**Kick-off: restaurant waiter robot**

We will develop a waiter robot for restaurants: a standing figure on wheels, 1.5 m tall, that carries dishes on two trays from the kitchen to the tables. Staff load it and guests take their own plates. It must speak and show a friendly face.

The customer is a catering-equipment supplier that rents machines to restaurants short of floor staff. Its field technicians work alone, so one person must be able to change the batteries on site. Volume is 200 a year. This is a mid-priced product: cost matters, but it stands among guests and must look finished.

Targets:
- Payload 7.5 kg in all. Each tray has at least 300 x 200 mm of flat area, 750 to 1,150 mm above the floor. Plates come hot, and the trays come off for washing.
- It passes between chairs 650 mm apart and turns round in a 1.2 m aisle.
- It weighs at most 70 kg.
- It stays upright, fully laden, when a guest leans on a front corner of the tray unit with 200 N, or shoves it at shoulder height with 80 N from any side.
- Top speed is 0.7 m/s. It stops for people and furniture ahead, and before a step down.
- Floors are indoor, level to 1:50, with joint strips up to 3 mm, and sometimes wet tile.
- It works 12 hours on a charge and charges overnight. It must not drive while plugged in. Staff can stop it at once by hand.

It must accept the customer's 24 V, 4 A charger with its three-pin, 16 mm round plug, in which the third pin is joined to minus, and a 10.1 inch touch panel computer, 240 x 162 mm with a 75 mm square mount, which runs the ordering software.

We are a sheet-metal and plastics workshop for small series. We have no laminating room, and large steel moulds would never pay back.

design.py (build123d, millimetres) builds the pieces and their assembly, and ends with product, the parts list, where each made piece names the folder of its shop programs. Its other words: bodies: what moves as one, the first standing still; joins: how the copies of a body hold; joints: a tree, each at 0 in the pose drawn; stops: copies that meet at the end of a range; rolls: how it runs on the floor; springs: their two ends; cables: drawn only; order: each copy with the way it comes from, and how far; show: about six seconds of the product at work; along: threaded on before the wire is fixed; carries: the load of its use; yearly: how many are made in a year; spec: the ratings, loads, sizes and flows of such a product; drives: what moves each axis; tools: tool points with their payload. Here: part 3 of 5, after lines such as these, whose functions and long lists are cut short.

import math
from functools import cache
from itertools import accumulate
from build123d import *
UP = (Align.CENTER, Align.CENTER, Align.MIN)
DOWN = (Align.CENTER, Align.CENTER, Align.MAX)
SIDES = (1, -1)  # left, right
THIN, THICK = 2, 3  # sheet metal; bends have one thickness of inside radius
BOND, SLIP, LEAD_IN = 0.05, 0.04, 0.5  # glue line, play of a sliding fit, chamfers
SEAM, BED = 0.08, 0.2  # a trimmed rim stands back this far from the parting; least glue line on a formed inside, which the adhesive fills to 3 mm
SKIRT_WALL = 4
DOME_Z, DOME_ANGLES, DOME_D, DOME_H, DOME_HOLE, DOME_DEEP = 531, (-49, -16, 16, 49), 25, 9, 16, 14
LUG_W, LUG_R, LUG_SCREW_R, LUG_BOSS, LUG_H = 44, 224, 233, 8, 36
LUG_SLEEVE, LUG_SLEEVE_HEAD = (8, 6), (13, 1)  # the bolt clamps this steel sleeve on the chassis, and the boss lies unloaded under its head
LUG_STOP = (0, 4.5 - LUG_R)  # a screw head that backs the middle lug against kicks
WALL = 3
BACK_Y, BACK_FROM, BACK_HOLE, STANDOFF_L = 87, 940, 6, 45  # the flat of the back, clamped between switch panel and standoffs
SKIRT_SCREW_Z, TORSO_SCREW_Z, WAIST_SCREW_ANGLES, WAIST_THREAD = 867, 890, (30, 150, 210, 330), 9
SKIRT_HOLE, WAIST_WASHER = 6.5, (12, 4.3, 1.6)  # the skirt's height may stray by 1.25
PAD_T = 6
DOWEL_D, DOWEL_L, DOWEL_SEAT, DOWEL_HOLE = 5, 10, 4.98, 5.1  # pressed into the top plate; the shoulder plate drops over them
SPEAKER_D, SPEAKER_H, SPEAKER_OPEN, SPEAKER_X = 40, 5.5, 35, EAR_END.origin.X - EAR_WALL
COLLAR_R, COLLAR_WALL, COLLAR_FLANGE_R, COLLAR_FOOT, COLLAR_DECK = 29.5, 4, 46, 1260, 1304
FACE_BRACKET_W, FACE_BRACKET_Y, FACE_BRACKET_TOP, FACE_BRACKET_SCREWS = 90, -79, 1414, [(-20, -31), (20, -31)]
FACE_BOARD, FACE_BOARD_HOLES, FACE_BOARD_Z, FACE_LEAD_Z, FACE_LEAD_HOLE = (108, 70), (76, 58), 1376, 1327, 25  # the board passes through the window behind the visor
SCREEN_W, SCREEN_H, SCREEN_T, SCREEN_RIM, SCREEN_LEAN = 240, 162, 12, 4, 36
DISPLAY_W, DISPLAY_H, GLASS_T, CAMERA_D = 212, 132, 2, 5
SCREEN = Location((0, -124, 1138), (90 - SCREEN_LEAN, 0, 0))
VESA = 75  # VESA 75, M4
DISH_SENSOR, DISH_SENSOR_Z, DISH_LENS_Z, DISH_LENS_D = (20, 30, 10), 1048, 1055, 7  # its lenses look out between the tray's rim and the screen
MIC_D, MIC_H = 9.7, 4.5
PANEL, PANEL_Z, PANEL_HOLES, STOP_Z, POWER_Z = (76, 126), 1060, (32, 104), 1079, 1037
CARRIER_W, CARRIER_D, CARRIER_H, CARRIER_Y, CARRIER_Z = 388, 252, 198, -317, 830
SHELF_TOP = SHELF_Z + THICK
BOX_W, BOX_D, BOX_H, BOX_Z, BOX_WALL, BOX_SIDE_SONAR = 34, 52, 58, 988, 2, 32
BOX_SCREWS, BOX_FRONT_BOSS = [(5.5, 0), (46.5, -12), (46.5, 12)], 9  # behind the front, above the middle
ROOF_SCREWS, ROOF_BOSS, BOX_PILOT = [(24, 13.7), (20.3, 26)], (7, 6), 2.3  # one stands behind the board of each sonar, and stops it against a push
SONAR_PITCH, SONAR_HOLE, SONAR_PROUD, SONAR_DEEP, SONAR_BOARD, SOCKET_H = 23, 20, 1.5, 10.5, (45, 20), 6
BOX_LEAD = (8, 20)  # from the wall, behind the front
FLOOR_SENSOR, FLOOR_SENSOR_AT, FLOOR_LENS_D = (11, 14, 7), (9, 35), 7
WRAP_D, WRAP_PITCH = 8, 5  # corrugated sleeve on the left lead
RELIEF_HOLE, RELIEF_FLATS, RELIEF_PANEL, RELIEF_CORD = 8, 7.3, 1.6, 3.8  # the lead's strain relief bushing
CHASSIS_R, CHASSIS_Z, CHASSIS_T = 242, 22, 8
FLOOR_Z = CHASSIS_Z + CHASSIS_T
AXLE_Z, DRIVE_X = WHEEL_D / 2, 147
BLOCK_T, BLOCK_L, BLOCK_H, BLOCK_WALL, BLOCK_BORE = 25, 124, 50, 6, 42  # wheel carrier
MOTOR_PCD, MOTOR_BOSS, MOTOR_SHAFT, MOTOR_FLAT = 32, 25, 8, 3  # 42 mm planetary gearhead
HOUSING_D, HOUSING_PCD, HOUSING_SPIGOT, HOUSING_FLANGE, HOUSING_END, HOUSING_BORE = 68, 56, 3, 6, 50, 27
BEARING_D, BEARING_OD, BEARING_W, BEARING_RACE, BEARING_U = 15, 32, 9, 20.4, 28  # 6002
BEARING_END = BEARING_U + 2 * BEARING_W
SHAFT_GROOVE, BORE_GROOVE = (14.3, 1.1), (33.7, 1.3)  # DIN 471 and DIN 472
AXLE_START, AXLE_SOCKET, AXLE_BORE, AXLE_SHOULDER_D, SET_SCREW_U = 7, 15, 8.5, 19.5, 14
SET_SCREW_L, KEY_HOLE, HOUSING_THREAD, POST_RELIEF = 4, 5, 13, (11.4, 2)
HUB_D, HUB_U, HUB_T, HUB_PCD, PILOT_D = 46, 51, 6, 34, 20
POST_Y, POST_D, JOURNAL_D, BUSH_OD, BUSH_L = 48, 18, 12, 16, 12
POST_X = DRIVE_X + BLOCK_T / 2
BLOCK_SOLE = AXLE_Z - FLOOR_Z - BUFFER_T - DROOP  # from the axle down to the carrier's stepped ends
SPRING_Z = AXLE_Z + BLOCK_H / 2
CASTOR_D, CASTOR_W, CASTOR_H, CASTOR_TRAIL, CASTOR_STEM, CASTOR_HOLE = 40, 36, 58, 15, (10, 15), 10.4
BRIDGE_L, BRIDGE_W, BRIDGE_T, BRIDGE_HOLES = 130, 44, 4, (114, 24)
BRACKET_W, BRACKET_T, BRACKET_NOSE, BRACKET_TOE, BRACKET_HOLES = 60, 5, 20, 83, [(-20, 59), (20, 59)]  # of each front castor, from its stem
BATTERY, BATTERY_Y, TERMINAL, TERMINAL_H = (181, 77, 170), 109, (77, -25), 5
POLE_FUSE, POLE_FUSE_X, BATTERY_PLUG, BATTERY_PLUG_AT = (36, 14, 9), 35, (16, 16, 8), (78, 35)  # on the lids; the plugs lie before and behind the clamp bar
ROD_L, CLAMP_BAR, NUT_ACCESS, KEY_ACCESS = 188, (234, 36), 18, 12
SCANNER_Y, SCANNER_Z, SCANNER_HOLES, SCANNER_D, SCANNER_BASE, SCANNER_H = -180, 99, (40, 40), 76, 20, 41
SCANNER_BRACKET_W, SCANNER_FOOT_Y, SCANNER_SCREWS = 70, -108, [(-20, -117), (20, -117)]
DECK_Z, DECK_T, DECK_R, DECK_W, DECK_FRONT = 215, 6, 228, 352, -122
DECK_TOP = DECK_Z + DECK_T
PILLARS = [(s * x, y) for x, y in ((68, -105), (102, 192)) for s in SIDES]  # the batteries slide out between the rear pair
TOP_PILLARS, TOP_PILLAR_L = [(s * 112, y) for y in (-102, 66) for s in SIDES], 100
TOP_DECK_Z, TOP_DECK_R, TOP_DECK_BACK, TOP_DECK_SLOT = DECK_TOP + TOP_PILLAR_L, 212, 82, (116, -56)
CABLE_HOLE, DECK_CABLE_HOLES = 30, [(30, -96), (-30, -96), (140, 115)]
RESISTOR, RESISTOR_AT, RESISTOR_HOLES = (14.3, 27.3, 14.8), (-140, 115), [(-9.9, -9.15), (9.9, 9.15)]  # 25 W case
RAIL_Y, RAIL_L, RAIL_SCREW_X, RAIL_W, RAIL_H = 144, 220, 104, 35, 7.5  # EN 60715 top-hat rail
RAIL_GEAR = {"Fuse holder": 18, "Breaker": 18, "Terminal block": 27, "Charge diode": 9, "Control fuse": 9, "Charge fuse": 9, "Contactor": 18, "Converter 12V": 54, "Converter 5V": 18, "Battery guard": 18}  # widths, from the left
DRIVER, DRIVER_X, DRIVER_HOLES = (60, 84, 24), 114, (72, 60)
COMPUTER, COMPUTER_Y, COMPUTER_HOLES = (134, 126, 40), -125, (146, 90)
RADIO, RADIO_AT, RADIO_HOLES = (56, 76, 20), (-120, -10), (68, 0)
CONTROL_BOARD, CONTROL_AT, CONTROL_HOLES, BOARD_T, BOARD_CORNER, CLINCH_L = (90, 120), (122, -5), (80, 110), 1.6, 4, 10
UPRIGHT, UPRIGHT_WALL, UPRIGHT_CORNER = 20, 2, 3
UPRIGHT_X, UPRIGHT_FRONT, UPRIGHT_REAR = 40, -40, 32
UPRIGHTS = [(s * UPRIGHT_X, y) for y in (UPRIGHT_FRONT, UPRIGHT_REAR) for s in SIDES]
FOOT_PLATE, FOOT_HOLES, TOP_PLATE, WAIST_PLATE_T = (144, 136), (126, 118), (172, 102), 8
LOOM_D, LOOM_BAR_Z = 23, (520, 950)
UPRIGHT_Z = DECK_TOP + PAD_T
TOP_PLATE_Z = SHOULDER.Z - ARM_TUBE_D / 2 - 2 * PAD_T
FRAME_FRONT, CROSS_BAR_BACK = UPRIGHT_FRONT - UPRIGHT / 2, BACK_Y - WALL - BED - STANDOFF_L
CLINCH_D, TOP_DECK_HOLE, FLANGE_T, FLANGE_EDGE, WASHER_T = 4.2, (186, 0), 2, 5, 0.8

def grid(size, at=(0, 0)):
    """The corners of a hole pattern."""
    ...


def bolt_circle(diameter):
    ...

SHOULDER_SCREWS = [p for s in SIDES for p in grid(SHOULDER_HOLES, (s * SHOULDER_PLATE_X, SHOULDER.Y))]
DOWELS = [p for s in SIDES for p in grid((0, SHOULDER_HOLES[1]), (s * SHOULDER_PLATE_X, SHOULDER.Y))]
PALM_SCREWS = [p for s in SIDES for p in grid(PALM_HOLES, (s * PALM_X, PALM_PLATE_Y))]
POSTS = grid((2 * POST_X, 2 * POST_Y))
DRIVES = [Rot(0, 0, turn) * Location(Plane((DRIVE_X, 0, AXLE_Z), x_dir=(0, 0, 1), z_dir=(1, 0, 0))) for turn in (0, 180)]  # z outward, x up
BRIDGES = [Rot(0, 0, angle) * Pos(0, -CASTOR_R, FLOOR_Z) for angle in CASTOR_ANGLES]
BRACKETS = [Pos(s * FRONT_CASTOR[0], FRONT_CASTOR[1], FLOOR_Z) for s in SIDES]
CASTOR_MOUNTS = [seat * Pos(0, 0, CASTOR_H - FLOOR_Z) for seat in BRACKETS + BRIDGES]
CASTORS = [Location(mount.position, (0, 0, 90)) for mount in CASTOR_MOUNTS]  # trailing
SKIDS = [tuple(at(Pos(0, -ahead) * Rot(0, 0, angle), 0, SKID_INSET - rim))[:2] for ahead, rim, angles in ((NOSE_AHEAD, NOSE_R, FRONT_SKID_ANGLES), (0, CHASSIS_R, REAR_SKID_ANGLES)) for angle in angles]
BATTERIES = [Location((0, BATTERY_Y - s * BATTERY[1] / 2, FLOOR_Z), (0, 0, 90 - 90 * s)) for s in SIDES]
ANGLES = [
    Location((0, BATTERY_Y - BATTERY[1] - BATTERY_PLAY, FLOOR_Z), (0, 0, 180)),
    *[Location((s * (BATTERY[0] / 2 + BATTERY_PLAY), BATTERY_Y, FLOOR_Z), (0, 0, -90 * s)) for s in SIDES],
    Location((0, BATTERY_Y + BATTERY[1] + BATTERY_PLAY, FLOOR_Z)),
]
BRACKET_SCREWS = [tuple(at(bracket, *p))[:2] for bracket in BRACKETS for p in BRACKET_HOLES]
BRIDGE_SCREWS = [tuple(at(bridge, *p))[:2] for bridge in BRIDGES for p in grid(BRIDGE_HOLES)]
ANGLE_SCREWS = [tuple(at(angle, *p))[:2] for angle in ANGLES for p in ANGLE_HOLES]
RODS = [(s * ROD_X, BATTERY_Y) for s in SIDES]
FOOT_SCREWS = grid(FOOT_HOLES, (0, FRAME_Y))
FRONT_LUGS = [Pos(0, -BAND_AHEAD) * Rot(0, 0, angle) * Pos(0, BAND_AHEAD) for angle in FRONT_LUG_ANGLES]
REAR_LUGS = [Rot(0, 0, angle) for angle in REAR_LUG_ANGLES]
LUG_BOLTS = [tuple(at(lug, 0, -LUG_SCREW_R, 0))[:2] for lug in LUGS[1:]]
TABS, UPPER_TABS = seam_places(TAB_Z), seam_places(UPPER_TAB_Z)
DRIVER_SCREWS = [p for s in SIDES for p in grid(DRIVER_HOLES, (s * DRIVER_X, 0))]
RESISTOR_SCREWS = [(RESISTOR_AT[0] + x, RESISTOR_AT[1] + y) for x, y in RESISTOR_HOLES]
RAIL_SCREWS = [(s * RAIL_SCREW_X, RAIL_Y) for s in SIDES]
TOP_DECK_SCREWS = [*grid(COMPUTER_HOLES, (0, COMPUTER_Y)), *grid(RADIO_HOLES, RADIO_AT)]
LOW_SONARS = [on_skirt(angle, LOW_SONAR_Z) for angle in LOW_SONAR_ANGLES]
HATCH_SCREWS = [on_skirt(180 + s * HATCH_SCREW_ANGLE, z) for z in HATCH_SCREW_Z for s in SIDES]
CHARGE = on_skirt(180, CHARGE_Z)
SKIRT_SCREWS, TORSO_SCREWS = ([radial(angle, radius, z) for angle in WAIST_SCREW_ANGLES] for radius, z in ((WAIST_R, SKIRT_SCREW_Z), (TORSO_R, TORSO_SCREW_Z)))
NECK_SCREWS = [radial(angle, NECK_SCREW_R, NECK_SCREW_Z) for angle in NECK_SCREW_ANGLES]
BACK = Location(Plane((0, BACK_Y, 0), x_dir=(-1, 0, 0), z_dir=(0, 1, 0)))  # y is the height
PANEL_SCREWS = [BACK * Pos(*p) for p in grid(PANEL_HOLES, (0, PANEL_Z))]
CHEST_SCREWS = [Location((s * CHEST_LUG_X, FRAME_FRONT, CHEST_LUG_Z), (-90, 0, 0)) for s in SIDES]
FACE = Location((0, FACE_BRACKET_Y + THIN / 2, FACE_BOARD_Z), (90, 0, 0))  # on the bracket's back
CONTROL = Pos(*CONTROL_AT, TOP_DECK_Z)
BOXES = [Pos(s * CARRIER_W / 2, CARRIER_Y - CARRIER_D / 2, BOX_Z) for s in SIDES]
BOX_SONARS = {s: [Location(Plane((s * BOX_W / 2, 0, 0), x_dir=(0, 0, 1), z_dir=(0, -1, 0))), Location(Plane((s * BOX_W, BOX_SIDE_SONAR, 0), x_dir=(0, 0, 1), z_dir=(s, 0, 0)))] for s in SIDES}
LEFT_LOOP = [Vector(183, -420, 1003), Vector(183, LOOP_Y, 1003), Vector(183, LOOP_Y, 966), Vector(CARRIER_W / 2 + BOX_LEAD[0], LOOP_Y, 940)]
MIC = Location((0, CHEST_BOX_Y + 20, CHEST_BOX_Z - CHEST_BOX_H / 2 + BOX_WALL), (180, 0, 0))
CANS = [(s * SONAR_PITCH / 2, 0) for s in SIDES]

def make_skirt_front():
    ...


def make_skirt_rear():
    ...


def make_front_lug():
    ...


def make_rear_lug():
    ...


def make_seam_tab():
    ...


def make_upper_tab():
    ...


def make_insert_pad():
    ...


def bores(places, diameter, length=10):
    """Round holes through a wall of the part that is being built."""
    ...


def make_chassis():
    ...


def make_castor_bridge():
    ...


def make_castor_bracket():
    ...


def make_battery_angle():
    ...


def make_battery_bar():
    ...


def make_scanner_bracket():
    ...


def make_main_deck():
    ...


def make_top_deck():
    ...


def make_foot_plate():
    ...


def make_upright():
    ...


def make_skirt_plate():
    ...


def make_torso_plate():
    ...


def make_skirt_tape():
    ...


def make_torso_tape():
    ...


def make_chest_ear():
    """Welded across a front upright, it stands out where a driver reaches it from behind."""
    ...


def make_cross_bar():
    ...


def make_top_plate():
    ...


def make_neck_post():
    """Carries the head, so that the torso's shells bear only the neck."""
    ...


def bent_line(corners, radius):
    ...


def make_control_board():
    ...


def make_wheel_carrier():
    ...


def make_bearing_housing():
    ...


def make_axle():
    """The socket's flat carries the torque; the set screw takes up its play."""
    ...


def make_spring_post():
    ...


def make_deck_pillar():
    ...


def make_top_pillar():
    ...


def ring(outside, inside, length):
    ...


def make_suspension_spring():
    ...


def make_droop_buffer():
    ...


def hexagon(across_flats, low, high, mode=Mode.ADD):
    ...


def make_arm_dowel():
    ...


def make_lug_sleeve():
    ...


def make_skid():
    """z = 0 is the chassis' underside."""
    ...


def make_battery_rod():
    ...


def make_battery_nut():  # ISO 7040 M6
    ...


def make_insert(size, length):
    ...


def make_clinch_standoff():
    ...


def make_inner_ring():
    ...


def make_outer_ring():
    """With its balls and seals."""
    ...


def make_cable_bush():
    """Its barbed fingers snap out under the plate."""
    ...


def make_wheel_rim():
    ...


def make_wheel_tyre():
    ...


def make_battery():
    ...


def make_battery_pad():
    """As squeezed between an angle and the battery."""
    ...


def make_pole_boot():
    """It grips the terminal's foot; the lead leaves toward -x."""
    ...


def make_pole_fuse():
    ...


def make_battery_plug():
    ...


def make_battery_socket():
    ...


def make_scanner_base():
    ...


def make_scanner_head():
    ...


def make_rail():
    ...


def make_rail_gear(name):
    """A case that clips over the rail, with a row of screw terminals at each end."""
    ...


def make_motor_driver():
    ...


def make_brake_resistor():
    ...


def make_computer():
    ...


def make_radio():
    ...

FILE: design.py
def make_screen_housing():
    with BuildPart() as housing:
        with BuildSketch():
            RectangleRounded(SCREEN_W, SCREEN_H, SCREEN_RIM + 2)
        extrude(amount=-SCREEN_T)
        fillet(housing.edges().group_by(Axis.Z)[0], 3)
        chamfer(housing.edges().group_by(Axis.Z)[-1], 0.8)
        add(screen_glass(), mode=Mode.SUBTRACT)
        bores([(*p, -SCREEN_T) for p in grid((VESA, VESA))], 4, 12)
    return housing.part


def screen_glass():
    with BuildPart() as glass:
        with BuildSketch():
            RectangleRounded(SCREEN_W - 2 * SCREEN_RIM, SCREEN_H - 2 * SCREEN_RIM, 2)
        extrude(amount=-GLASS_T)
    return glass.part


def make_screen_bezel():
    with BuildPart() as bezel:
        add(screen_glass())
        add(make_screen_display(), mode=Mode.SUBTRACT)
        bores([(0, (SCREEN_H - 2 * SCREEN_RIM + DISPLAY_H) / 4)], CAMERA_D, GLASS_T)  # the camera's window
    return bezel.part


def make_screen_display():
    with BuildPart() as display:
        Box(DISPLAY_W, DISPLAY_H, GLASS_T, align=DOWN)
    return display.part


def make_sonar():
    """Sender and receiver in black sleeves, on their board; z = 0 is the wall's outside."""
    with BuildPart() as sonar:
        with Locations(*CANS), Locations((0, 0, SONAR_PROUD)):
            Cylinder(SONAR_HOLE / 2 - 0.1, SONAR_PROUD + SONAR_DEEP, align=DOWN)
        chamfer(sonar.edges().group_by(Axis.Z)[-1], 0.6)
        add(make_sonar_cans(), mode=Mode.SUBTRACT)
        with Locations((0, 0, -SONAR_DEEP)):
            Box(*SONAR_BOARD, BOARD_T, align=DOWN)
            Box(24, 6, BOARD_T + SOCKET_H, align=DOWN)  # sockets, in and out
    return sonar.part


def make_sonar_cans():
    with BuildPart() as cans:
        with Locations(*CANS), Locations((0, 0, SONAR_PROUD - 6)):
            add(ring(12, 9.6, 6))
    return cans.part


def make_dish_sensor():
    """z = 0 is the box's outside."""
    width, height, depth = DISH_SENSOR
    with BuildPart() as sensor:
        with BuildSketch(Plane.XY.offset(1)):
            RectangleRounded(width, height, 3)
        extrude(amount=-depth)
        bores([(s * (DISH_LENS_D / 2 + 1), DISH_LENS_Z - DISH_SENSOR_Z, 1) for s in SIDES], DISH_LENS_D, 3)  # sender and receiver
    return sensor.part


def make_floor_sensor():
    with BuildPart() as sensor:
        Box(*FLOOR_SENSOR, align=UP)
        Cylinder(FLOOR_LENS_D / 2, BOX_WALL, align=DOWN)
    return sensor.part


def make_lead_sleeve():
    way = bent_line(LEFT_LOOP, 3.2 * RELIEF_CORD)
    ribs = int((way.length - 16) / WRAP_PITCH)
    with BuildPart() as sleeve:
        with BuildSketch(Plane(way @ 0, z_dir=way % 0)):
            Circle(WRAP_D / 2 - 1)
        sweep(path=way.trim(0, (ribs * WRAP_PITCH) / way.length))
        with Locations(*[Plane(way @ share, z_dir=way % share) for share in ((k + 0.5) * WRAP_PITCH / way.length for k in range(ribs))]):
            Cylinder(WRAP_D / 2, WRAP_PITCH / 2)
        with BuildSketch(Plane(way @ 0, z_dir=way % 0)):
            Circle(RELIEF_CORD / 2 + 0.1)
        sweep(path=way, mode=Mode.SUBTRACT)
    return sleeve.part


def make_dome_sensor():
    with BuildPart() as dome:
        with BuildSketch(Plane.XZ):
            with BuildLine():
                EllipticalCenterArc((0, 0), DOME_D / 2, DOME_H, start_angle=0, arc_size=90)
                Polyline((0, DOME_H), (0, -DOME_DEEP), (DOME_HOLE / 2 - 0.1, -DOME_DEEP), (DOME_HOLE / 2 - 0.1, 0), (DOME_D / 2, 0))
            make_face()
        revolve(axis=Axis.Z)
    return dome.part


# ---------------------------------------------------------------- units to their data sheets

GEARMOTOR_D = 42  # gearbox diameter
GEARMOTOR_MOTOR = 41.8  # motor diameter
GEARMOTOR_GEAR = 50  # gearbox length, longer with each stage
GEARMOTOR_CAN = 67  # motor length behind it
GEARMOTOR_ENC = 14  # encoder's length behind the motor, without its plug
GEARMOTOR_FLAT = 7  # shaft thickness at the flat
GEARMOTOR_CUT = 16  # length of the flat
GEARMOTOR_E = 22  # shaft length from the front face
GEARMOTOR_BH = 2.5  # centring boss height
GEARMOTOR_N = 4  # tapped holes
GEARMOTOR_MS = 4  # thread of the holes
GEARMOTOR_DEEP = 8  # depth of the holes
GEARMOTOR_PLUG, GEARMOTOR_PLUG_U = (8, 12, 9), -106  # two-way power plug on top of the can, 3.96 mm pitch, 10 A


def make_gearmotor_gearbox():
    with BuildPart() as box:
        with Locations((0, 0, -GEARMOTOR_GEAR / 2)):
            Cylinder(GEARMOTOR_D / 2, GEARMOTOR_GEAR)
        chamfer(box.edges(), 0.4)
        with BuildSketch(Plane.XY.offset(-GEARMOTOR_DEEP - 1), Plane.XY.offset(2 - GEARMOTOR_GEAR)):
            Circle(GEARMOTOR_D / 2)
            Circle(GEARMOTOR_D / 2 - 0.4, mode=Mode.SUBTRACT)
        extrude(amount=0.5, mode=Mode.SUBTRACT)  # joints of front cover, ring gear and motor flange
        with Locations((0, 0, GEARMOTOR_BH / 2)):
            Cylinder(MOTOR_BOSS / 2, GEARMOTOR_BH)
        with PolarLocations(MOTOR_PCD / 2, GEARMOTOR_N, 45):
            Cylinder(GEARMOTOR_MS / 2, 2 * GEARMOTOR_DEEP, mode=Mode.SUBTRACT)
        Cylinder(MOTOR_SHAFT / 2 + 0.1, 2 * GEARMOTOR_DEEP, mode=Mode.SUBTRACT)
    return box.part


def make_gearmotor_motor():
    end = -GEARMOTOR_GEAR - GEARMOTOR_CAN
    with BuildPart() as motor:
        with Locations((0, 0, end + GEARMOTOR_CAN / 2)):
            Cylinder(GEARMOTOR_MOTOR / 2, GEARMOTOR_CAN)
        fillet(motor.edges().group_by(Axis.Z)[0], GEARMOTOR_MOTOR * 0.03)
        with Locations((0, 0, end + GEARMOTOR_CAN * 0.45)):
            Cylinder(GEARMOTOR_MOTOR / 2 + 0.08, GEARMOTOR_CAN * 0.6)  # flux ring rolled round the can
        with Locations((0, 0, end - GEARMOTOR_ENC / 2)):
            Cylinder(GEARMOTOR_MOTOR * 0.45, GEARMOTOR_ENC)  # encoder under its cap
        with Locations((0, -GEARMOTOR_MOTOR * 0.2, end - GEARMOTOR_ENC - 2)):
            Box(15, 5, 5)  # the encoder's plug
        with Locations((GEARMOTOR_MOTOR / 2 - 1, 0, GEARMOTOR_PLUG_U)):
            Box(*GEARMOTOR_PLUG, align=(Align.MIN, Align.CENTER, Align.CENTER))
        with Locations((0, -GEARMOTOR_MOTOR * 0.2, end - GEARMOTOR_ENC - 3)):
            Box(13, 3.6, 4, mode=Mode.SUBTRACT)
    return motor.part


def make_gearmotor_shaft():
    with BuildPart() as shaft:
        with Locations((0, 0, (GEARMOTOR_E - GEARMOTOR_DEEP) / 2)):
            Cylinder(MOTOR_SHAFT / 2, GEARMOTOR_E + GEARMOTOR_DEEP)
        chamfer(shaft.edges().group_by(Axis.Z)[-1], 0.4)
        with Locations((GEARMOTOR_FLAT, 0, GEARMOTOR_E - GEARMOTOR_CUT / 2)):
            Box(MOTOR_SHAFT, MOTOR_SHAFT, GEARMOTOR_CUT, mode=Mode.SUBTRACT)  # the flat
    return shaft.part


SWIVEL_WW = 13.5  # width of one wheel
SWIVEL_SEAT, SWIVEL_KEY = 4, 19  # the collar's thickness, and its width across flats
SWIVEL_RACE, SWIVEL_RACE_D = 9, 34  # the two ball races under the collar
SWIVEL_PIN = 8  # diameter of the swivel pin


def make_swivel_mount():
    with BuildPart() as mount:
        hexagon(SWIVEL_KEY, -SWIVEL_SEAT, 0)
        Cylinder(CASTOR_STEM[0] / 2, CASTOR_STEM[1], align=UP)
        with Locations((0, 0, -SWIVEL_SEAT)):
            Cylinder(SWIVEL_RACE_D / 2, SWIVEL_RACE / 3, align=DOWN)
            Cylinder(SWIVEL_PIN / 2, SWIVEL_RACE, align=DOWN)
    return mount.part


def make_swivel_hood():
    """The swivel head, with one leg between the wheels."""
    axle, top, foot = CASTOR_D / 2 - CASTOR_H, -SWIVEL_SEAT - SWIVEL_RACE / 3 - 0.2, -SWIVEL_SEAT - SWIVEL_RACE - 1
    with BuildPart() as hood:
        with Locations((0, 0, top)):
            Cylinder(SWIVEL_RACE_D / 2, top - foot, align=DOWN)
            Cylinder(SWIVEL_PIN / 2 + 0.1, top - foot - 0.8, align=DOWN, mode=Mode.SUBTRACT)
        with BuildSketch(Plane.XZ):
            Polygon((-14, foot), (CASTOR_TRAIL - 6, axle - 5), (CASTOR_TRAIL + 7.5, axle + 2), (14, foot), align=None)
            with Locations((CASTOR_TRAIL, axle)):
                Circle(8)
        extrude(amount=CASTOR_W / 2 - SWIVEL_WW, both=True)
        with Locations(Location((CASTOR_TRAIL, 0, axle), (90, 0, 0))):
            Cylinder(3, CASTOR_W - 8)  # axle
    return hood.part


def castor_wheel(side):
    with BuildPart() as wheel:
        with Locations(Location((CASTOR_TRAIL, side * (CASTOR_W - SWIVEL_WW + 0.3) / 2, CASTOR_D / 2 - CASTOR_H), (90, 0, 0))):
            Cylinder(CASTOR_D / 2, SWIVEL_WW - 0.3)
            fillet(wheel.edges().filter_by(GeomType.CIRCLE), 2.5)
        with Locations(Location((CASTOR_TRAIL, side * CASTOR_W / 2, CASTOR_D / 2 - CASTOR_H), (90, 0, 0))):
            Cylinder(CASTOR_D * 0.36, 3, mode=Mode.SUBTRACT)  # the disc lies in from the tread
        with Locations(Location((CASTOR_TRAIL, side * (CASTOR_W / 2 - 1.5), CASTOR_D / 2 - CASTOR_H), (90, 0, 0))):
            Cylinder(CASTOR_D * 0.12, 3)  # hub, level with the tread
        with Locations(Location((CASTOR_TRAIL, 0, CASTOR_D / 2 - CASTOR_H), (90, 0, 0))):
            Cylinder(3.1, CASTOR_W - 7.8, mode=Mode.SUBTRACT)
    return wheel.part


def make_swivel_left_wheel():
    return castor_wheel(1)


def make_swivel_right_wheel():
    return castor_wheel(-1)


ESTOP_D = 22  # threaded body in the hole
ESTOP_COLLAR = 29.5  # collar diameter
ESTOP_COLLAR_H = 11  # collar height
ESTOP_HEAD = 40  # mushroom head diameter
ESTOP_HEAD_H = 19  # head height
ESTOP_RISE = 39  # head's top above the panel, without a key
ESTOP_TRAVEL = 5  # travel to the latch
ESTOP_PANEL = 2  # panel thickness that it is drawn for
ESTOP_MAX_PANEL = 5  # thickest panel
ESTOP_NUT = 29  # fixing ring diameter
ESTOP_NUT_H = 6  # fixing ring height
ESTOP_DEEP = 47  # depth behind the panel's front, without solder tabs
ESTOP_BLOCK_W = 10  # width of one contact block
ESTOP_BLOCK_L = 38  # length of the contact blocks
ESTOP_BLOCKS = 2  # contact blocks side by side
ESTOP_SCREW = 5.5  # head of a terminal screw, turned from behind


def make_estop_body():
    with BuildPart() as body:
        Cylinder(ESTOP_COLLAR / 2, ESTOP_COLLAR_H, align=UP)
        fillet(body.edges().group_by(Axis.Z)[-1], 1.2)
        Cylinder(ESTOP_D / 2, ESTOP_MAX_PANEL + ESTOP_NUT_H + 2, rotation=(180, 0, 0), align=UP)
        with Locations((0, 0, ESTOP_COLLAR_H)):
            Cylinder(0.41 * ESTOP_D + 0.15, 2 * ESTOP_TRAVEL + 2, mode=Mode.SUBTRACT)  # the head's stem slides here
    return body.part


def make_estop_head():
    with BuildPart() as head:
        with Locations((0, 0, ESTOP_RISE - ESTOP_HEAD_H / 2)):
            Cylinder(ESTOP_HEAD / 2, ESTOP_HEAD_H)
        fillet(head.edges().group_by(Axis.Z)[-1], 0.5 * ESTOP_HEAD_H)
        fillet(head.edges().group_by(Axis.Z)[0], 1.5)
        with Locations((0, 0, ESTOP_COLLAR_H - 0.8)):
            Cylinder(0.41 * ESTOP_D, ESTOP_RISE - ESTOP_COLLAR_H - 2, align=UP)
        with BuildSketch(Plane.XY.offset(ESTOP_RISE)):  # arrows that show the way to turn
            for a in (0, 120, 240):
                SlotArc(CenterArc((0, 0), 0.19 * ESTOP_HEAD, a, 60), 0.035 * ESTOP_HEAD)
                with Locations(Location((0.19 * ESTOP_HEAD * math.cos(math.radians(a)), 0.19 * ESTOP_HEAD * math.sin(math.radians(a)), 0), (0, 0, a + 30))):
                    RegularPolygon(0.07 * ESTOP_HEAD, 3)
        extrude(amount=-0.7, mode=Mode.SUBTRACT)
    return head.part


def make_estop_nut():
    with BuildPart() as nut:
        with Locations((0, 0, -ESTOP_PANEL - ESTOP_NUT_H / 2)):
            Cylinder(ESTOP_NUT / 2, ESTOP_NUT_H)
            with PolarLocations(ESTOP_NUT / 2, 12):
                Cylinder(0.05 * ESTOP_NUT, ESTOP_NUT_H, mode=Mode.SUBTRACT)
            Cylinder(ESTOP_D / 2, ESTOP_NUT_H, mode=Mode.SUBTRACT)
    return nut.part

def make_estop_contacts():
    top = -ESTOP_MAX_PANEL - ESTOP_NUT_H - 2
    with BuildPart() as contacts:
        with Locations((0, 0, top - 3)):
            Box(ESTOP_COLLAR, ESTOP_COLLAR, 6)  # coupling on the body's end
        fillet(contacts.edges().filter_by(Axis.Z), 2)
        with Locations((0, 0, (top - 6 - ESTOP_DEEP) / 2)):
            with GridLocations(ESTOP_BLOCK_W, 0, ESTOP_BLOCKS, 1):
                Box(ESTOP_BLOCK_W - 0.3, ESTOP_BLOCK_L, ESTOP_DEEP + top - 6)
        with GridLocations(ESTOP_BLOCK_W, ESTOP_BLOCK_L, ESTOP_BLOCKS, 2):
            with Locations((0, 0, 8 - ESTOP_DEEP)):
                Box(4.5, 12, 4.5, mode=Mode.SUBTRACT)  # the wire goes in at the block's end
        with GridLocations(ESTOP_BLOCK_W, ESTOP_BLOCK_L - 10, ESTOP_BLOCKS, 2):
            with Locations((0, 0, -ESTOP_DEEP)):
                Cylinder(ESTOP_SCREW / 2 + 0.5, 6, mode=Mode.SUBTRACT)
            with Locations((0, 0, 2.2 - ESTOP_DEEP)):
                Cylinder(ESTOP_SCREW / 2, 2.4)  # terminal screw, sunk
            with Locations((0, 0, 1 - ESTOP_DEEP)):
                Box(ESTOP_SCREW, 1, 1.6, mode=Mode.SUBTRACT)
    return contacts.part


SWITCH_BARREL = 19  # barrel thread, major diameter
SWITCH_HEAD = 22  # head diameter
SWITCH_HEAD_H = 2  # head height
SWITCH_BUTTON = 14.5  # button diameter
SWITCH_RAISE = 0.3  # how far the button stands above the head
SWITCH_TRAVEL = 2.5  # button travel
SWITCH_THREAD_L = 16  # threaded length behind the panel's front
SWITCH_DEPTH = 30  # depth behind the panel's front, without the tabs
SWITCH_TABS = [[-4.75, 0], [0, 0], [4.75, 0]]  # tabs' places, x and y
SWITCH_TAB_L = 7  # tab length
SWITCH_NUT = 22  # nut across flats
SWITCH_PANEL = 2  # panel thickness for which the nut is drawn


def make_switch_body():
    with BuildPart() as body:
        with Locations((0, 0, SWITCH_HEAD_H / 2)):
            Cylinder(SWITCH_HEAD / 2, SWITCH_HEAD_H)
        chamfer(body.edges().sort_by(Axis.Z)[-1], 0.8)
        with Locations((0, 0, -SWITCH_THREAD_L / 2)):
            Cylinder(SWITCH_BARREL / 2, SWITCH_THREAD_L)
        with Locations((0, 0, -SWITCH_DEPTH / 2)):
            Cylinder(SWITCH_BARREL / 2 - 1, SWITCH_DEPTH)  # plastic switch block
        with Locations(*[(x, y, -SWITCH_DEPTH - SWITCH_TAB_L / 2) for x, y in SWITCH_TABS]):
            Box(0.5, 2.8, SWITCH_TAB_L)
        with Locations(*[Location((x, y, -SWITCH_DEPTH - SWITCH_TAB_L + 2), (0, 90, 0)) for x, y in SWITCH_TABS]):
            Cylinder(0.6, 1, mode=Mode.SUBTRACT)
        with Locations((0, 0, SWITCH_HEAD_H - 2.6 - SWITCH_TRAVEL)):
            Cylinder(SWITCH_BUTTON / 2 + 0.1, 9, align=UP, mode=Mode.SUBTRACT)
    return body.part


def make_switch_cap():
    with BuildPart() as button:
        with Locations((0, 0, SWITCH_HEAD_H - 2.5)):
            Cylinder(SWITCH_BUTTON / 2, 2.5 + SWITCH_RAISE, align=UP)
        fillet(button.edges().sort_by(Axis.Z)[-1], 0.25)
    return button.part


def make_switch_nut():
    with BuildPart() as nut:
        with BuildSketch(Plane.XY.offset(-SWITCH_PANEL)):
            RegularPolygon(SWITCH_NUT / 2, 6, major_radius=False)
            Circle(SWITCH_BARREL / 2 + 0.04, mode=Mode.SUBTRACT)
        extrude(amount=-3)
    return nut.part


GX_RING = 3  # pins on the circle
GX_PC = 7.6  # pins' circle
GX_PIND = 2  # pin diameter
GX_THREAD = 16  # thread, pitch 1 mm
GX_FRONT = 11.5  # from the panel's back to the front end
GX_FLANGE = 19  # flange diameter
GX_FT = 2.5  # flange thickness
GX_REAR = 16  # diameter behind the flange
GX_BACK = 7.5  # from the panel's back to the insert's end
GX_CUP = 4.5  # length of the solder cups
GX_L = 23.5  # length overall
GX_INSIDE = 13.2  # bore for the plug
GX_NUT = 18  # nut across flats
GX_NUTT = 2  # nut thickness


def make_gx_shell():
    with BuildPart() as shell:
        with BuildSketch(Plane.XY.offset(-GX_BACK)):
            Circle(GX_REAR / 2)
        extrude(amount=GX_BACK)
        with BuildSketch(Plane.XY.offset(-GX_FT)):
            Circle(GX_FLANGE / 2)
        extrude(amount=GX_FT)
        with BuildSketch():
            Circle(GX_THREAD / 2)
        extrude(amount=GX_FRONT)
        chamfer(shell.faces().sort_by(Axis.Z)[-1].edges(), 0.4)
        Cylinder(GX_INSIDE / 2, 3 * GX_L, mode=Mode.SUBTRACT)
        with Locations((0, GX_INSIDE / 2, 0)):  # the slot for the plug's key
            Box(2.2, 1.2, GX_FRONT + 1, align=UP, mode=Mode.SUBTRACT)
    return shell.part


def make_gx_insert():
    with BuildPart() as insert:
        with Locations((0, 0, -GX_BACK)):
            Cylinder(GX_INSIDE / 2 + 0.02, GX_BACK + 1, align=UP)
        with PolarLocations(GX_PC / 2, GX_RING, start_angle=90 + 180 / GX_RING):
            Cylinder(GX_PIND / 2 - 0.02, 3 * GX_L, mode=Mode.SUBTRACT)
    return insert.part


def make_gx_pins():
    with BuildPart() as pins:
        with BuildSketch(Plane.XY.offset(-GX_BACK - GX_CUP)) as ends:
            with PolarLocations(GX_PC / 2, GX_RING, start_angle=90 + 180 / GX_RING):
                Circle(GX_PIND / 2)
        extrude(amount=GX_L - 2)
        chamfer(pins.faces().group_by(Axis.Z)[-1].edges(), 0.2 * GX_PIND)
        with BuildSketch(Plane.XY.offset(-GX_BACK - GX_CUP)):  # hollow ends for the solder
            with PolarLocations(GX_PC / 2, GX_RING, start_angle=90 + 180 / GX_RING):
                Circle(0.32 * GX_PIND)
        extrude(amount=GX_CUP - 0.5, mode=Mode.SUBTRACT)
    return pins.part


def make_gx_nut():
    with BuildPart() as nut:
        with BuildSketch(Plane.XY.offset(2)):
            RegularPolygon(GX_NUT / 2, 6, major_radius=False)
            Circle(GX_THREAD / 2 + 0.04, mode=Mode.SUBTRACT)
        extrude(amount=GX_NUTT)
    return nut.part


LOUDSPEAKER_RIM = 2.6  # width of the gasket on the rim
LOUDSPEAKER_RIM_H = 0.7  # gasket thickness
LOUDSPEAKER_TRAY = 3  # basket depth, rim to floor
LOUDSPEAKER_FLOOR = 32.6  # diameter of the basket's floor
LOUDSPEAKER_CUP = 17  # magnet cup diameter
LOUDSPEAKER_VENT = 3.5  # vents in the floor


def make_loudspeaker_basket():
    a, b, g = SPEAKER_D / 2 - LOUDSPEAKER_RIM - 0.8, LOUDSPEAKER_FLOOR / 2, -LOUDSPEAKER_RIM_H
    with BuildPart() as basket:
        with BuildSketch(Plane.XZ):  # 0.5 mm sheet, pressed to a tray with a flat rim
            with BuildLine():
                Polyline((0, -LOUDSPEAKER_TRAY), (b, -LOUDSPEAKER_TRAY), (a, g), (SPEAKER_D / 2, g), (SPEAKER_D / 2, g - 0.5), (a + 0.5, g - 0.5), (b + 0.4, -LOUDSPEAKER_TRAY - 0.5), (0, -LOUDSPEAKER_TRAY - 0.5), close=True)
            make_face()
        revolve(axis=Axis.Z)
        with PolarLocations((LOUDSPEAKER_CUP + LOUDSPEAKER_FLOOR) / 4, 6):
            Cylinder(LOUDSPEAKER_VENT / 2, 100, mode=Mode.SUBTRACT)
        with Locations((0, 0, -SPEAKER_H)):
            Cylinder(LOUDSPEAKER_CUP / 2, SPEAKER_H - LOUDSPEAKER_TRAY, align=UP)  # the magnet in its cup
        fillet(basket.edges().group_by(Axis.Z)[0], 0.5)
    return basket.part


def make_loudspeaker_cone():
    a, g, c = SPEAKER_D / 2 - LOUDSPEAKER_RIM, -LOUDSPEAKER_RIM_H, LOUDSPEAKER_CUP * 0.36
    roll, low = 0.07 * SPEAKER_D, -LOUDSPEAKER_TRAY + 0.6
    with BuildPart() as cone:
        with BuildSketch(Plane.XZ):  # rim, roll, cone and dome: one curve drawn twice, 0.25 mm apart
            with BuildLine():
                for up in (0, 0.25):
                    Line((a - 0.02, g + up), (a - 0.8, g + up))
                    ThreePointArc((a - 0.8, g + up), (a - 0.8 - roll / 2, g + up + 0.1 * roll), (a - 0.8 - roll, g + up))
                    Line((a - 0.8 - roll, g + up), (c, low + up))
                    ThreePointArc((c, low + up), (c / 2, low + up + 0.19 * c), (0, low + up + 0.25 * c))
                Line((a - 0.02, g), (a - 0.02, g + 0.25))
                Line((0, low + 0.25 * c), (0, low + 0.25 * c + 0.25))
            make_face()
        revolve(axis=Axis.Z)
    return cone.part


def make_loudspeaker_gasket():
    with BuildPart() as gasket:
        Cylinder(SPEAKER_D / 2, LOUDSPEAKER_RIM_H, align=DOWN)
        Cylinder(SPEAKER_D / 2 - LOUDSPEAKER_RIM, LOUDSPEAKER_RIM_H, align=DOWN, mode=Mode.SUBTRACT)
    return gasket.part


def make_loudspeaker_terminals():
    wide = (LOUDSPEAKER_FLOOR - LOUDSPEAKER_CUP) / 2 - 0.6
    with BuildPart() as terminals:
        with Locations((0, -(LOUDSPEAKER_FLOOR + LOUDSPEAKER_CUP) / 4, -LOUDSPEAKER_TRAY - 0.5)):
            Box(LOUDSPEAKER_CUP * 0.38, wide, 0.6, align=DOWN)
        with Locations((-LOUDSPEAKER_CUP * 0.1, -(LOUDSPEAKER_FLOOR + LOUDSPEAKER_CUP) / 4, -LOUDSPEAKER_TRAY - 1.1), (LOUDSPEAKER_CUP * 0.1, -(LOUDSPEAKER_FLOOR + LOUDSPEAKER_CUP) / 4, -LOUDSPEAKER_TRAY - 1.1)):
            Cylinder(min(wide, LOUDSPEAKER_CUP * 0.2) * 0.4, 0.2, align=DOWN)  # solder
    return terminals.part


CAPSULE_FELT = 7  # diameter of the dust cloth
CAPSULE_PORT = 1.2  # sound hole under the cloth
CAPSULE_PITCH = 2.54  # between the terminals
CAPSULE_PAD = 1.8  # solder pad
CAPSULE_PAD_T = 0.2  # how far the solder stands out behind
CAPSULE_PIN_D = 0.5  # pin diameter (a capsule without pins: within the solder)
CAPSULE_PIN_L = 0.2  # how far the pins stand out behind (without pins: the solder's height)


def make_capsule_can():
    with BuildPart() as can:
        Cylinder(MIC_D / 2, MIC_H, align=UP)
        fillet(can.edges().group_by(Axis.Z)[-1], 0.25)
        fillet(can.edges().group_by(Axis.Z)[0], 0.15)  # the edge is rolled over the board
        Cylinder(MIC_D / 2 - 0.6, 0.2, align=UP, mode=Mode.SUBTRACT)
        with Locations((0, 0, 0.2)):
            Cylinder(MIC_D / 2 - 0.2, MIC_H - 0.4, align=UP, mode=Mode.SUBTRACT)
        with Locations((0, 0, MIC_H)):
            Cylinder(CAPSULE_PORT / 2, 1, mode=Mode.SUBTRACT)
    return can.part


def make_capsule_cloth():
    with BuildPart() as cloth:
        with Locations((0, 0, MIC_H)):
            Cylinder(CAPSULE_FELT / 2, 0.2, align=UP)
    return cloth.part


def make_capsule_board():
    with BuildPart() as board:
        with Locations((0, 0, 0.2)):
            Cylinder(MIC_D / 2 - 0.2, 0.4, align=UP)
    return board.part


def make_capsule_terminals():
    with BuildPart() as terminals:
        with Locations((-CAPSULE_PITCH / 2, 0, 0.2), (CAPSULE_PITCH / 2, 0, 0.2)):
            Cylinder(CAPSULE_PAD / 2, CAPSULE_PAD_T + 0.2, align=DOWN)
            Cylinder(CAPSULE_PIN_D / 2, CAPSULE_PIN_L + 0.2, align=DOWN)
        with Locations((CAPSULE_PITCH / 2, 0, 0.2)):  # the track that joins ground to the can
            Box(MIC_D / 2 - 0.6 - CAPSULE_PITCH / 2, CAPSULE_PAD / 2, 0.05, align=(Align.MIN, Align.CENTER, Align.MAX))
    return terminals.part


SINTERED_CH = 0.4  # chamfers


def make_sintered_bush():
    with BuildPart() as bush:
        Cylinder(BUSH_OD / 2, BUSH_L, align=UP)
        Cylinder(JOURNAL_D / 2, 3 * BUSH_L, mode=Mode.SUBTRACT)
        chamfer(bush.edges().filter_by(GeomType.CIRCLE), SINTERED_CH)
    return bush.part


SHAFT_CLIP_T = 1  # ring thickness
SHAFT_CLIP_LUG = 3.6  # height of the lugs, across the ring
SHAFT_CLIP_B = 2.2  # ring's width opposite the gap
SHAFT_CLIP_HOLE = 1.7  # plier holes
SHAFT_CLIP_WIDE = 3.4  # width of a lug, along the ring
SHAFT_CLIP_GAP = 3.3  # gap between the lugs, fitted


def make_shaft_clip_ring():
    inner = SHAFT_GROOVE[0] / 2  # it sits on the groove's floor
    across = SHAFT_CLIP_GAP / 2 + SHAFT_CLIP_WIDE / 2  # from the middle to a plier hole
    with BuildPart() as ring:
        with BuildSketch() as flat:
            with Locations((0, 0.2 * SHAFT_CLIP_B)):
                Circle(inner + 0.8 * SHAFT_CLIP_B)  # off centre: the ring thins towards its lugs
            with Locations((-across, -0.6 * inner), (across, -0.6 * inner)):
                Rectangle(SHAFT_CLIP_WIDE, inner + SHAFT_CLIP_LUG, align=(Align.CENTER, Align.MAX))
            Circle(inner + SHAFT_CLIP_LUG, mode=Mode.INTERSECT)
            Circle(inner, mode=Mode.SUBTRACT)
            Rectangle(SHAFT_CLIP_GAP, inner + 2 * SHAFT_CLIP_LUG, align=(Align.CENTER, Align.MAX), mode=Mode.SUBTRACT)
            fillet(flat.vertices(), 0.15 * SHAFT_CLIP_B)
            down = math.sqrt((inner + SHAFT_CLIP_LUG - SHAFT_CLIP_HOLE) ** 2 - across**2)
            with Locations((-across, -down), (across, -down)):
                Circle(SHAFT_CLIP_HOLE / 2, mode=Mode.SUBTRACT)  # for the pliers
        extrude(amount=SHAFT_CLIP_T)
    return ring.part


BORE_CLIP_T = 1.2  # ring thickness
BORE_CLIP_LUG = 5.4  # height of the lugs, across the ring
BORE_CLIP_B = 3.2  # ring's width opposite the gap
BORE_CLIP_HOLE = 2.5  # plier holes
BORE_CLIP_GAP = 6.6  # gap between the lugs, fitted


def make_bore_clip_ring():
    outer = BORE_GROOVE[0] / 2  # it presses on the groove's floor
    reach, across = outer - BORE_CLIP_LUG + BORE_CLIP_HOLE, BORE_CLIP_GAP / 2 + BORE_CLIP_HOLE  # a plier hole from the middle of the ring, and of the gap
    turn = math.asin(across / reach)
    with BuildPart() as ring:
        with BuildSketch() as flat:
            Circle(outer + BORE_CLIP_B)
            with Locations((0, -0.2 * BORE_CLIP_B)):
                Circle(outer - 0.8 * BORE_CLIP_B, mode=Mode.SUBTRACT)  # off centre: the ring thins towards its lugs
            with Locations(Location((0, 0, 0), (0, 0, math.degrees(turn)))):
                with Locations((-BORE_CLIP_GAP / 4, -outer)):
                    Rectangle(2 * BORE_CLIP_HOLE + BORE_CLIP_GAP / 2, 2 * BORE_CLIP_LUG)
            mirror(about=Plane.YZ)
            Circle(outer, mode=Mode.INTERSECT)
            Rectangle(BORE_CLIP_GAP, 2 * outer, align=(Align.CENTER, Align.MAX), mode=Mode.SUBTRACT)
            fillet(flat.vertices(), 0.2 * BORE_CLIP_B)
            with Locations(*[(side * across, -reach * math.cos(turn)) for side in (-1, 1)]):
                Circle(BORE_CLIP_HOLE / 2, mode=Mode.SUBTRACT)  # for the pliers
        extrude(amount=BORE_CLIP_T)
    return ring.part


TIE_W = 3.6  # strap width
TIE_T = 1.2  # strap thickness
TIE_HEAD_L = 6.4  # head length, along the strap
TIE_HEAD_W = 8.8  # width across the head
TIE_HEAD_H = 4.6  # head height, outward from the bundle
TIE_HOLE = 4.4  # screw hole in the eye
TIE_EYE_T = 1.8  # thickness of the eye
TIE_EYE = Vector(-(LOOM_D + TIE_T + TIE_HEAD_L) / 2, 0, -LOOM_D / 2 - TIE_HEAD_H - TIE_HOLE)  # the middle of the eye's back


def make_loom_tie():
    r = LOOM_D / 2
    with BuildPart() as tie:
        with Locations((-r - TIE_T / 2, 0, -r - TIE_HEAD_H / 2)):
            Box(TIE_HEAD_L, TIE_HEAD_W, TIE_HEAD_H)
            fillet(tie.edges().filter_by(Axis.Z), TIE_HEAD_L / 5)
        with BuildSketch(Plane.XZ):  # the strap leaves the head sideways and comes back down into it
            Circle(r + TIE_T)
            with Locations((-(r + TIE_T) / 2, -(r + TIE_T) / 2)):
                Rectangle(r + TIE_T, r + TIE_T)
            Circle(r, mode=Mode.SUBTRACT)
            with Locations((-r / 2, -r / 2)):
                Rectangle(r, r, mode=Mode.SUBTRACT)
        extrude(amount=TIE_W / 2, both=True)
        with BuildSketch(Plane(TIE_EYE, (0, 1, 0), (1, 0, 0))):
            Circle(TIE_HOLE)
            with Locations((0, TIE_HOLE / 2 + 0.5)):
                Rectangle(1.4 * TIE_HOLE, TIE_HOLE + 1)
            Circle(TIE_HOLE / 2, mode=Mode.SUBTRACT)
        extrude(amount=TIE_EYE_T)
    return tie.part


RELIEF_HEAD = 11  # head, largest width
RELIEF_HEAD_T = 4.8  # head stands out from the panel
RELIEF_TAIL = 7.2  # length behind the head


def make_relief_bushing():
    with BuildPart() as bushing:
        Cylinder(RELIEF_HOLE / 2 - 0.1, RELIEF_PANEL + 0.1, align=DOWN)
        with Locations((0, 0, -RELIEF_TAIL)):
            Cone(RELIEF_HOLE / 2 - 0.9, RELIEF_HOLE / 2 + 0.5, RELIEF_TAIL - RELIEF_PANEL - 0.1, align=UP)  # snaps behind the panel
        Box(2 * RELIEF_HOLE, RELIEF_FLATS - 0.2, 2 * RELIEF_TAIL, mode=Mode.INTERSECT)
        with BuildSketch():
            Circle(RELIEF_HEAD / 2)
            Rectangle(RELIEF_HEAD, RELIEF_FLATS + 2.4, mode=Mode.INTERSECT)
        extrude(amount=RELIEF_HEAD_T)
        fillet(bushing.faces().sort_by(Axis.Z)[-1].edges(), 0.8)
        Cylinder(RELIEF_CORD / 2, 2 * RELIEF_TAIL, mode=Mode.SUBTRACT)
        Box(2 * RELIEF_HOLE, 0.3, RELIEF_TAIL, align=DOWN, mode=Mode.SUBTRACT)  # split between the halves
        Box(RELIEF_HEAD, 0.3, RELIEF_HEAD_T, align=(Align.MAX, Align.CENTER, Align.MIN), mode=Mode.SUBTRACT)  # the other side of the head is the hinge
    return bushing.part


# ---------------------------------------------------------------- where the small parts sit


def down_at(points, z):
    """Screws that go in from above."""
    return [Pos(x, y, z) for x, y in points]


def up_at(points, z):
    """Screws that go in from below."""
    return [Location((x, y, z), (180, 0, 0)) for x, y in points]


def on_drives(points, u):
    return [drive * Pos(x, y, u) for drive in DRIVES for x, y in points]


BAR_Z = FLOOR_Z + BATTERY[2]
TOP_DECK_TOP = TOP_DECK_Z + DECK_T
SCANNER = Pos(0, SCANNER_Y, SCANNER_Z)
GEAR = {name: Pos((sum(RAIL_GEAR.values()) + width) / 2 - end, RAIL_Y, DECK_TOP + RAIL_H) for (name, width), end in zip(RAIL_GEAR.items(), accumulate(RAIL_GEAR.values()))}
BRAKE = Pos(*RESISTOR_AT, DECK_TOP)
DRIVERS = [Pos(s * DRIVER_X, 0, DECK_TOP) for s in SIDES]
SONARS = [*LOW_SONARS, *[box * place for s, box in zip(SIDES, BOXES) for place in BOX_SONARS[s]]]
CAPSULE = MIC * Pos(0, 0, -MIC_H)
SOCKET = CHARGE * Pos(0, 0, -0.15)
MATS = [Pos(0, CARRIER_Y, z) for z in (SHELF_TOP, CARRIER_Z + THIN)]
BEARINGS = [drive * Pos(0, 0, BEARING_U + k * BEARING_W) for drive in DRIVES for k in (0, 1)]
BUSHES = [Location((s * POST_X, t * POST_Y, AXLE_Z + end * (reach - BUSH_L - LEAD_IN)), (90 - 90 * end, 0, 0)) for s in SIDES for t in SIDES for end, reach in ((1, BLOCK_H / 2), (-1, BLOCK_SOLE))]
CABLE_BUSHES = [*down_at(DECK_CABLE_HOLES, DECK_TOP), Pos(*TOP_DECK_HOLE, TOP_DECK_TOP), *up_at([(0, 0)], TOP_PLATE_Z)]
RELIEFS = [box * Location((s * BOX_LEAD[0], BOX_LEAD[1], -BOX_H / 2), (180, 0, 0)) for s, box in zip(SIDES, BOXES)]
LOOM_BARS = [Location(Plane((0, UPRIGHT_REAR - UPRIGHT / 2, z), x_dir=(-1, 0, 0), z_dir=(0, 1, 0))) for z in LOOM_BAR_Z]
CROSS_BARS = [*[BACK * Pos(x, z, CROSS_BAR_BACK - BACK_Y - PAD_T) for x, z in grid((0, PANEL_HOLES[1]), (0, PANEL_Z))], *LOOM_BARS]
TIE_SEATS = [bar * Location((PANEL_HOLES[0] / 2, 0, 0), (180, 0, 0)) for bar in LOOM_BARS]
TIES = [seat * Rot(0, -90, 0) * Pos(-TIE_EYE) for seat in TIE_SEATS]
CLINCHES = [*[CONTROL * Pos(*p) for p in grid(CONTROL_HOLES)], *[FACE * Pos(*p) for p in grid(FACE_BOARD_HOLES)]]
STANDOFFS = [place * Pos(0, 0, CROSS_BAR_BACK - BACK_Y) for place in PANEL_SCREWS]
CHEST_INSERTS = [place * Pos(0, 0, -PAD_T) for place in CHEST_SCREWS]
CHEST_EARS = [place * Rot(0, 0, turn) for place, turn in zip(CHEST_INSERTS, (0, 180))]
BOOTS = [battery * Location((s * TERMINAL[0], TERMINAL[1], BATTERY[2]), (0, 0, 90 - 90 * s)) for battery in BATTERIES for s in SIDES]  # plus, minus
POLE_FUSES = [battery * Pos(POLE_FUSE_X, TERMINAL[1], BATTERY[2]) for battery in BATTERIES]
BATTERY_PLUGS = [Pos(BATTERY_PLUG_AT[0], BATTERY_Y - s * BATTERY_PLUG_AT[1], BAR_Z) for s in SIDES]
SKIRT_PLATE, TORSO_PLATE = (Pos(0, 0, z - WAIST_PLATE_T / 2) for z in (SKIRT_SCREW_Z, TORSO_SCREW_Z))
COLLAR_INSERTS = down_at(FACE_BRACKET_SCREWS, COLLAR_DECK)
# Screws that join only metal in the base, the drives and the arms go in with medium thread locker
# It would crack ABS: the lug bolts (2.5 N m) and the screws of hatch, waist, panel (1 N m), screen and neck go in dry
SCREWS = {
    "Castor nut": [mount * Pos(0, 0, sheet) for mount, sheet in zip(CASTOR_MOUNTS, (BRACKET_T, BRACKET_T, BRIDGE_T, BRIDGE_T))],
    "Bridge screw": [*down_at(BRACKET_SCREWS, FLOOR_Z + BRACKET_T), *down_at(BRIDGE_SCREWS, FLOOR_Z + BRIDGE_T)],
    "Lug stop": down_at([LUG_STOP], FLOOR_Z),
    "Chassis screw": [*down_at(SCANNER_SCREWS, FLOOR_Z + THICK), *down_at(ANGLE_SCREWS, FLOOR_Z + THIN)],
    "Scanner screw": up_at(grid(SCANNER_HOLES, (0, SCANNER_Y)), SCANNER_Z - THICK),
    "Motor screw": on_drives(bolt_circle(MOTOR_PCD), BLOCK_WALL),
    "Housing screw": on_drives(bolt_circle(HOUSING_PCD), BLOCK_T + HOUSING_FLANGE),
    "Wheel screw": on_drives(bolt_circle(HUB_PCD), HUB_U + 2 * HUB_T),
    "Set screw": [drive * Location((MOTOR_FLAT + SET_SCREW_L, 0, SET_SCREW_U), (0, 90, 0)) for drive in DRIVES],
    "Post screw": [*up_at(POSTS, CHASSIS_Z), *down_at(POSTS, DECK_TOP)],
    "Pillar screw": [*up_at(PILLARS, CHASSIS_Z), *up_at(TOP_PILLARS, DECK_Z), *down_at(PILLARS, DECK_TOP), *down_at(TOP_PILLARS, TOP_DECK_TOP)],
    "Foot screw": down_at(FOOT_SCREWS, UPRIGHT_Z),
    "Module screw": [*down_at(DRIVER_SCREWS, DECK_TOP + FLANGE_T), *down_at(TOP_DECK_SCREWS, TOP_DECK_TOP + FLANGE_T)],
    "Rail screw": down_at(RAIL_SCREWS, DECK_TOP + 1),
    "Resistor screw": down_at(RESISTOR_SCREWS, DECK_TOP + FLANGE_T),
    "Tie screw": [seat * Pos(0, 0, TIE_EYE_T) for seat in TIE_SEATS],
    "Board screw": [place * Pos(0, 0, CLINCH_L + BOARD_T) for place in CLINCHES],
    "Lug bolt": down_at(LUG_BOLTS, FLOOR_Z + LUG_BOSS + LUG_SLEEVE_HEAD[1]),
    "Hatch screw": [place * Pos(0, 0, WALL + WASHER_T) for place in HATCH_SCREWS],
    "Arm screw": down_at(SHOULDER_SCREWS, TOP_PLATE_Z + 2 * PAD_T),
    "Chest screw": CHEST_SCREWS,
    "Waist screw": [*[place * Pos(0, 0, WAIST_WASHER[2]) for place in SKIRT_SCREWS], *TORSO_SCREWS],
    "Panel screw": [place * Pos(0, 0, THIN) for place in PANEL_SCREWS],
    "Screen screw": [SCREEN * place for place in up_at(grid((VESA, VESA)), -SCREEN_T - WALL)],
    "Bracket screw": down_at(FACE_BRACKET_SCREWS, COLLAR_DECK + THIN),
    "Neck screw": NECK_SCREWS,
    "Palm screw": down_at(PALM_SCREWS, SHELF_TOP),
    "Box screw": [*[box * Location((-s * THIN, y, z), (0, -90 * s, 0)) for s, box in zip(SIDES, BOXES) for y, z in BOX_SCREWS], *[box * Pos(s * x, y, BOX_H / 2) for s, box in zip(SIDES, BOXES) for x, y in ROOF_SCREWS]],
}

if __name__ == "__main__":
    assembly = Compound(children=[
        Location((0, 0, CHASSIS_Z)) * make_chassis(),  # Chassis-1
        *[place * make_castor_bracket() for place in BRACKETS],  # Castor bracket
        *[place * make_castor_bridge() for place in BRIDGES],  # Castor bridge
        *[place * make_swivel_mount() for place in CASTOR_MOUNTS],  # Castor mount
        *[place * make_swivel_hood() for place in CASTORS],  # Castor hood
        *[place * make_swivel_left_wheel() for place in CASTORS],  # Castor left wheel
        *[place * make_swivel_right_wheel() for place in CASTORS],  # Castor right wheel
        *[place * make_skid() for place in down_at(SKIDS, CHASSIS_Z)],  # Skid
        *[place * make_battery() for place in BATTERIES],  # Battery
        *[place * make_pole_boot() for place in BOOTS],  # Pole boot
        *[place * make_pole_fuse() for place in POLE_FUSES],  # Pole fuse
        *[place * make_battery_plug() for place in BATTERY_PLUGS],  # Battery plug
        *[place * make_battery_socket() for place in BATTERY_PLUGS],  # Battery socket
        *[place * make_battery_angle() for place in ANGLES],  # Battery angle
        *[place * make_battery_pad() for place in ANGLES],  # Battery pad
        Location((0, BATTERY_Y, BAR_Z)) * make_battery_bar(),  # Battery bar-1
        *[place * make_battery_rod() for place in down_at(RODS, CHASSIS_Z + ROD_L + 1)],  # Battery rod
        *[place * make_battery_nut() for place in down_at(RODS, BAR_Z + THICK)],  # Battery nut
        Location((0, 0, 0)) * make_scanner_bracket(),  # Scanner bracket-1
        SCANNER * make_scanner_base(),  # Scanner base-1
        SCANNER * make_scanner_head(),  # Scanner head-1
        *[place * make_wheel_carrier() for place in DRIVES],  # Wheel carrier
        *[place * make_sintered_bush() for place in BUSHES],  # Guide bush
        *[place * make_gearmotor_gearbox() for place in DRIVES],  # Gearbox
        *[place * make_gearmotor_motor() for place in DRIVES],  # Motor
        *[place * make_gearmotor_shaft() for place in DRIVES],  # Motor shaft
        *[place * make_bearing_housing() for place in DRIVES],  # Bearing housing
        *[place * make_inner_ring() for place in BEARINGS],  # Bearing inner ring
        *[place * make_outer_ring() for place in BEARINGS],  # Bearing outer ring
        *[place * make_bore_clip_ring() for place in on_drives([(0, 0)], BEARING_END)],  # Bore circlip
        *[place * make_shaft_clip_ring() for place in on_drives([(0, 0)], BEARING_U - SHAFT_CLIP_T)],  # Shaft circlip
        *[place * make_axle() for place in DRIVES],  # Axle
        *[place * make_wheel_rim() for place in DRIVES],  # Wheel rim
        *[place * make_wheel_tyre() for place in DRIVES],  # Tyre
        *[place * make_droop_buffer() for place in down_at(POSTS, FLOOR_Z)],  # Droop buffer
        *[place * make_spring_post() for place in down_at(POSTS, FLOOR_Z)],  # Spring post
        *[place * make_suspension_spring() for place in down_at(POSTS, SPRING_Z)],  # Suspension spring
        *[place * make_deck_pillar() for place in down_at(PILLARS, FLOOR_Z)],  # Deck pillar
        Location((0, 0, DECK_Z)) * make_main_deck(),  # Main deck-1
        *[place * make_cable_bush() for place in CABLE_BUSHES],  # Cable bush
        *[place * make_motor_driver() for place in DRIVERS],  # Motor driver
        Location((0, RAIL_Y, DECK_TOP)) * make_rail(),  # Rail-1
        GEAR["Fuse holder"] * make_rail_gear("Fuse holder"),  # Fuse holder-1
        GEAR["Breaker"] * make_rail_gear("Breaker"),  # Breaker-1
        GEAR["Terminal block"] * make_rail_gear("Terminal block"),  # Terminal block-1
        GEAR["Charge diode"] * make_rail_gear("Charge diode"),  # Charge diode-1
        GEAR["Control fuse"] * make_rail_gear("Control fuse"),  # Control fuse-1
        GEAR["Charge fuse"] * make_rail_gear("Charge fuse"),  # Charge fuse-1
        GEAR["Contactor"] * make_rail_gear("Contactor"),  # Contactor-1
        GEAR["Converter 12V"] * make_rail_gear("Converter 12V"),  # Converter 12V-1
        GEAR["Converter 5V"] * make_rail_gear("Converter 5V"),  # Converter 5V-1
        GEAR["Battery guard"] * make_rail_gear("Battery guard"),  # Battery guard-1
        BRAKE * make_brake_resistor(),  # Brake resistor-1
        *[place * make_top_pillar() for place in down_at(TOP_PILLARS, DECK_TOP)],  # Top pillar
        Location((0, 0, TOP_DECK_Z)) * make_top_deck(),  # Top deck-1
        Location((0, COMPUTER_Y, TOP_DECK_TOP)) * make_computer(),  # Computer-1
        Location((*RADIO_AT, TOP_DECK_TOP)) * make_radio(),  # Radio-1
        *[place * make_clinch_standoff() for place in CLINCHES],  # Board standoff
        CONTROL * Pos(0, 0, CLINCH_L) * make_control_board(),  # Control board-1
        Location((0, 0, DECK_TOP)) * make_foot_plate(),  # Foot plate-1
        *[place * make_upright() for place in down_at(UPRIGHTS, UPRIGHT_Z)],  # Upright
        SKIRT_PLATE * make_skirt_plate(),  # Skirt plate-1
        TORSO_PLATE * make_torso_plate(),  # Torso plate-1
        SKIRT_PLATE * make_skirt_tape(),  # Skirt tape-1
        TORSO_PLATE * make_torso_tape(),  # Torso tape-1
        *[place * make_cross_bar() for place in CROSS_BARS],  # Cross bar

        *[place * make_chest_ear() for place in CHEST_EARS],  # Chest ear
        Location((0, 0, TOP_PLATE_Z)) * make_top_plate(),  # Top plate-1
        *[place * make_arm_dowel() for place in down_at(DOWELS, TOP_PLATE_Z + PAD_T - DOWEL_L / 2)],  # Arm dowel
        Location((0, 0, 0)) * make_neck_post(),  # Neck post-1
        *[place * make_loom_tie() for place in TIES],  # Loom tie
        Location((0, 0, 0)) * make_skirt_front(),  # Skirt front-1
        Location((0, 0, 0)) * make_skirt_rear(),  # Skirt rear-1
        *[place * make_front_lug() for place in FRONT_LUGS],  # Front lug
        *[place * make_rear_lug() for place in REAR_LUGS],  # Rear lug
        *[place * make_lug_sleeve() for place in down_at(LUG_BOLTS, FLOOR_Z)],  # Lug sleeve
        *[place * make_seam_tab() for place in TABS],  # Seam tab
        *[place * make_upper_tab() for place in UPPER_TABS],  # Upper tab
        *[place * Pos(0, 0, -SKIRT_WALL - BED - WALL) * make_insert_pad() for place in HATCH_SCREWS],  # Insert pad
        *[place * make_insert(4, 7) for place in HATCH_SCREWS],  # Hatch insert
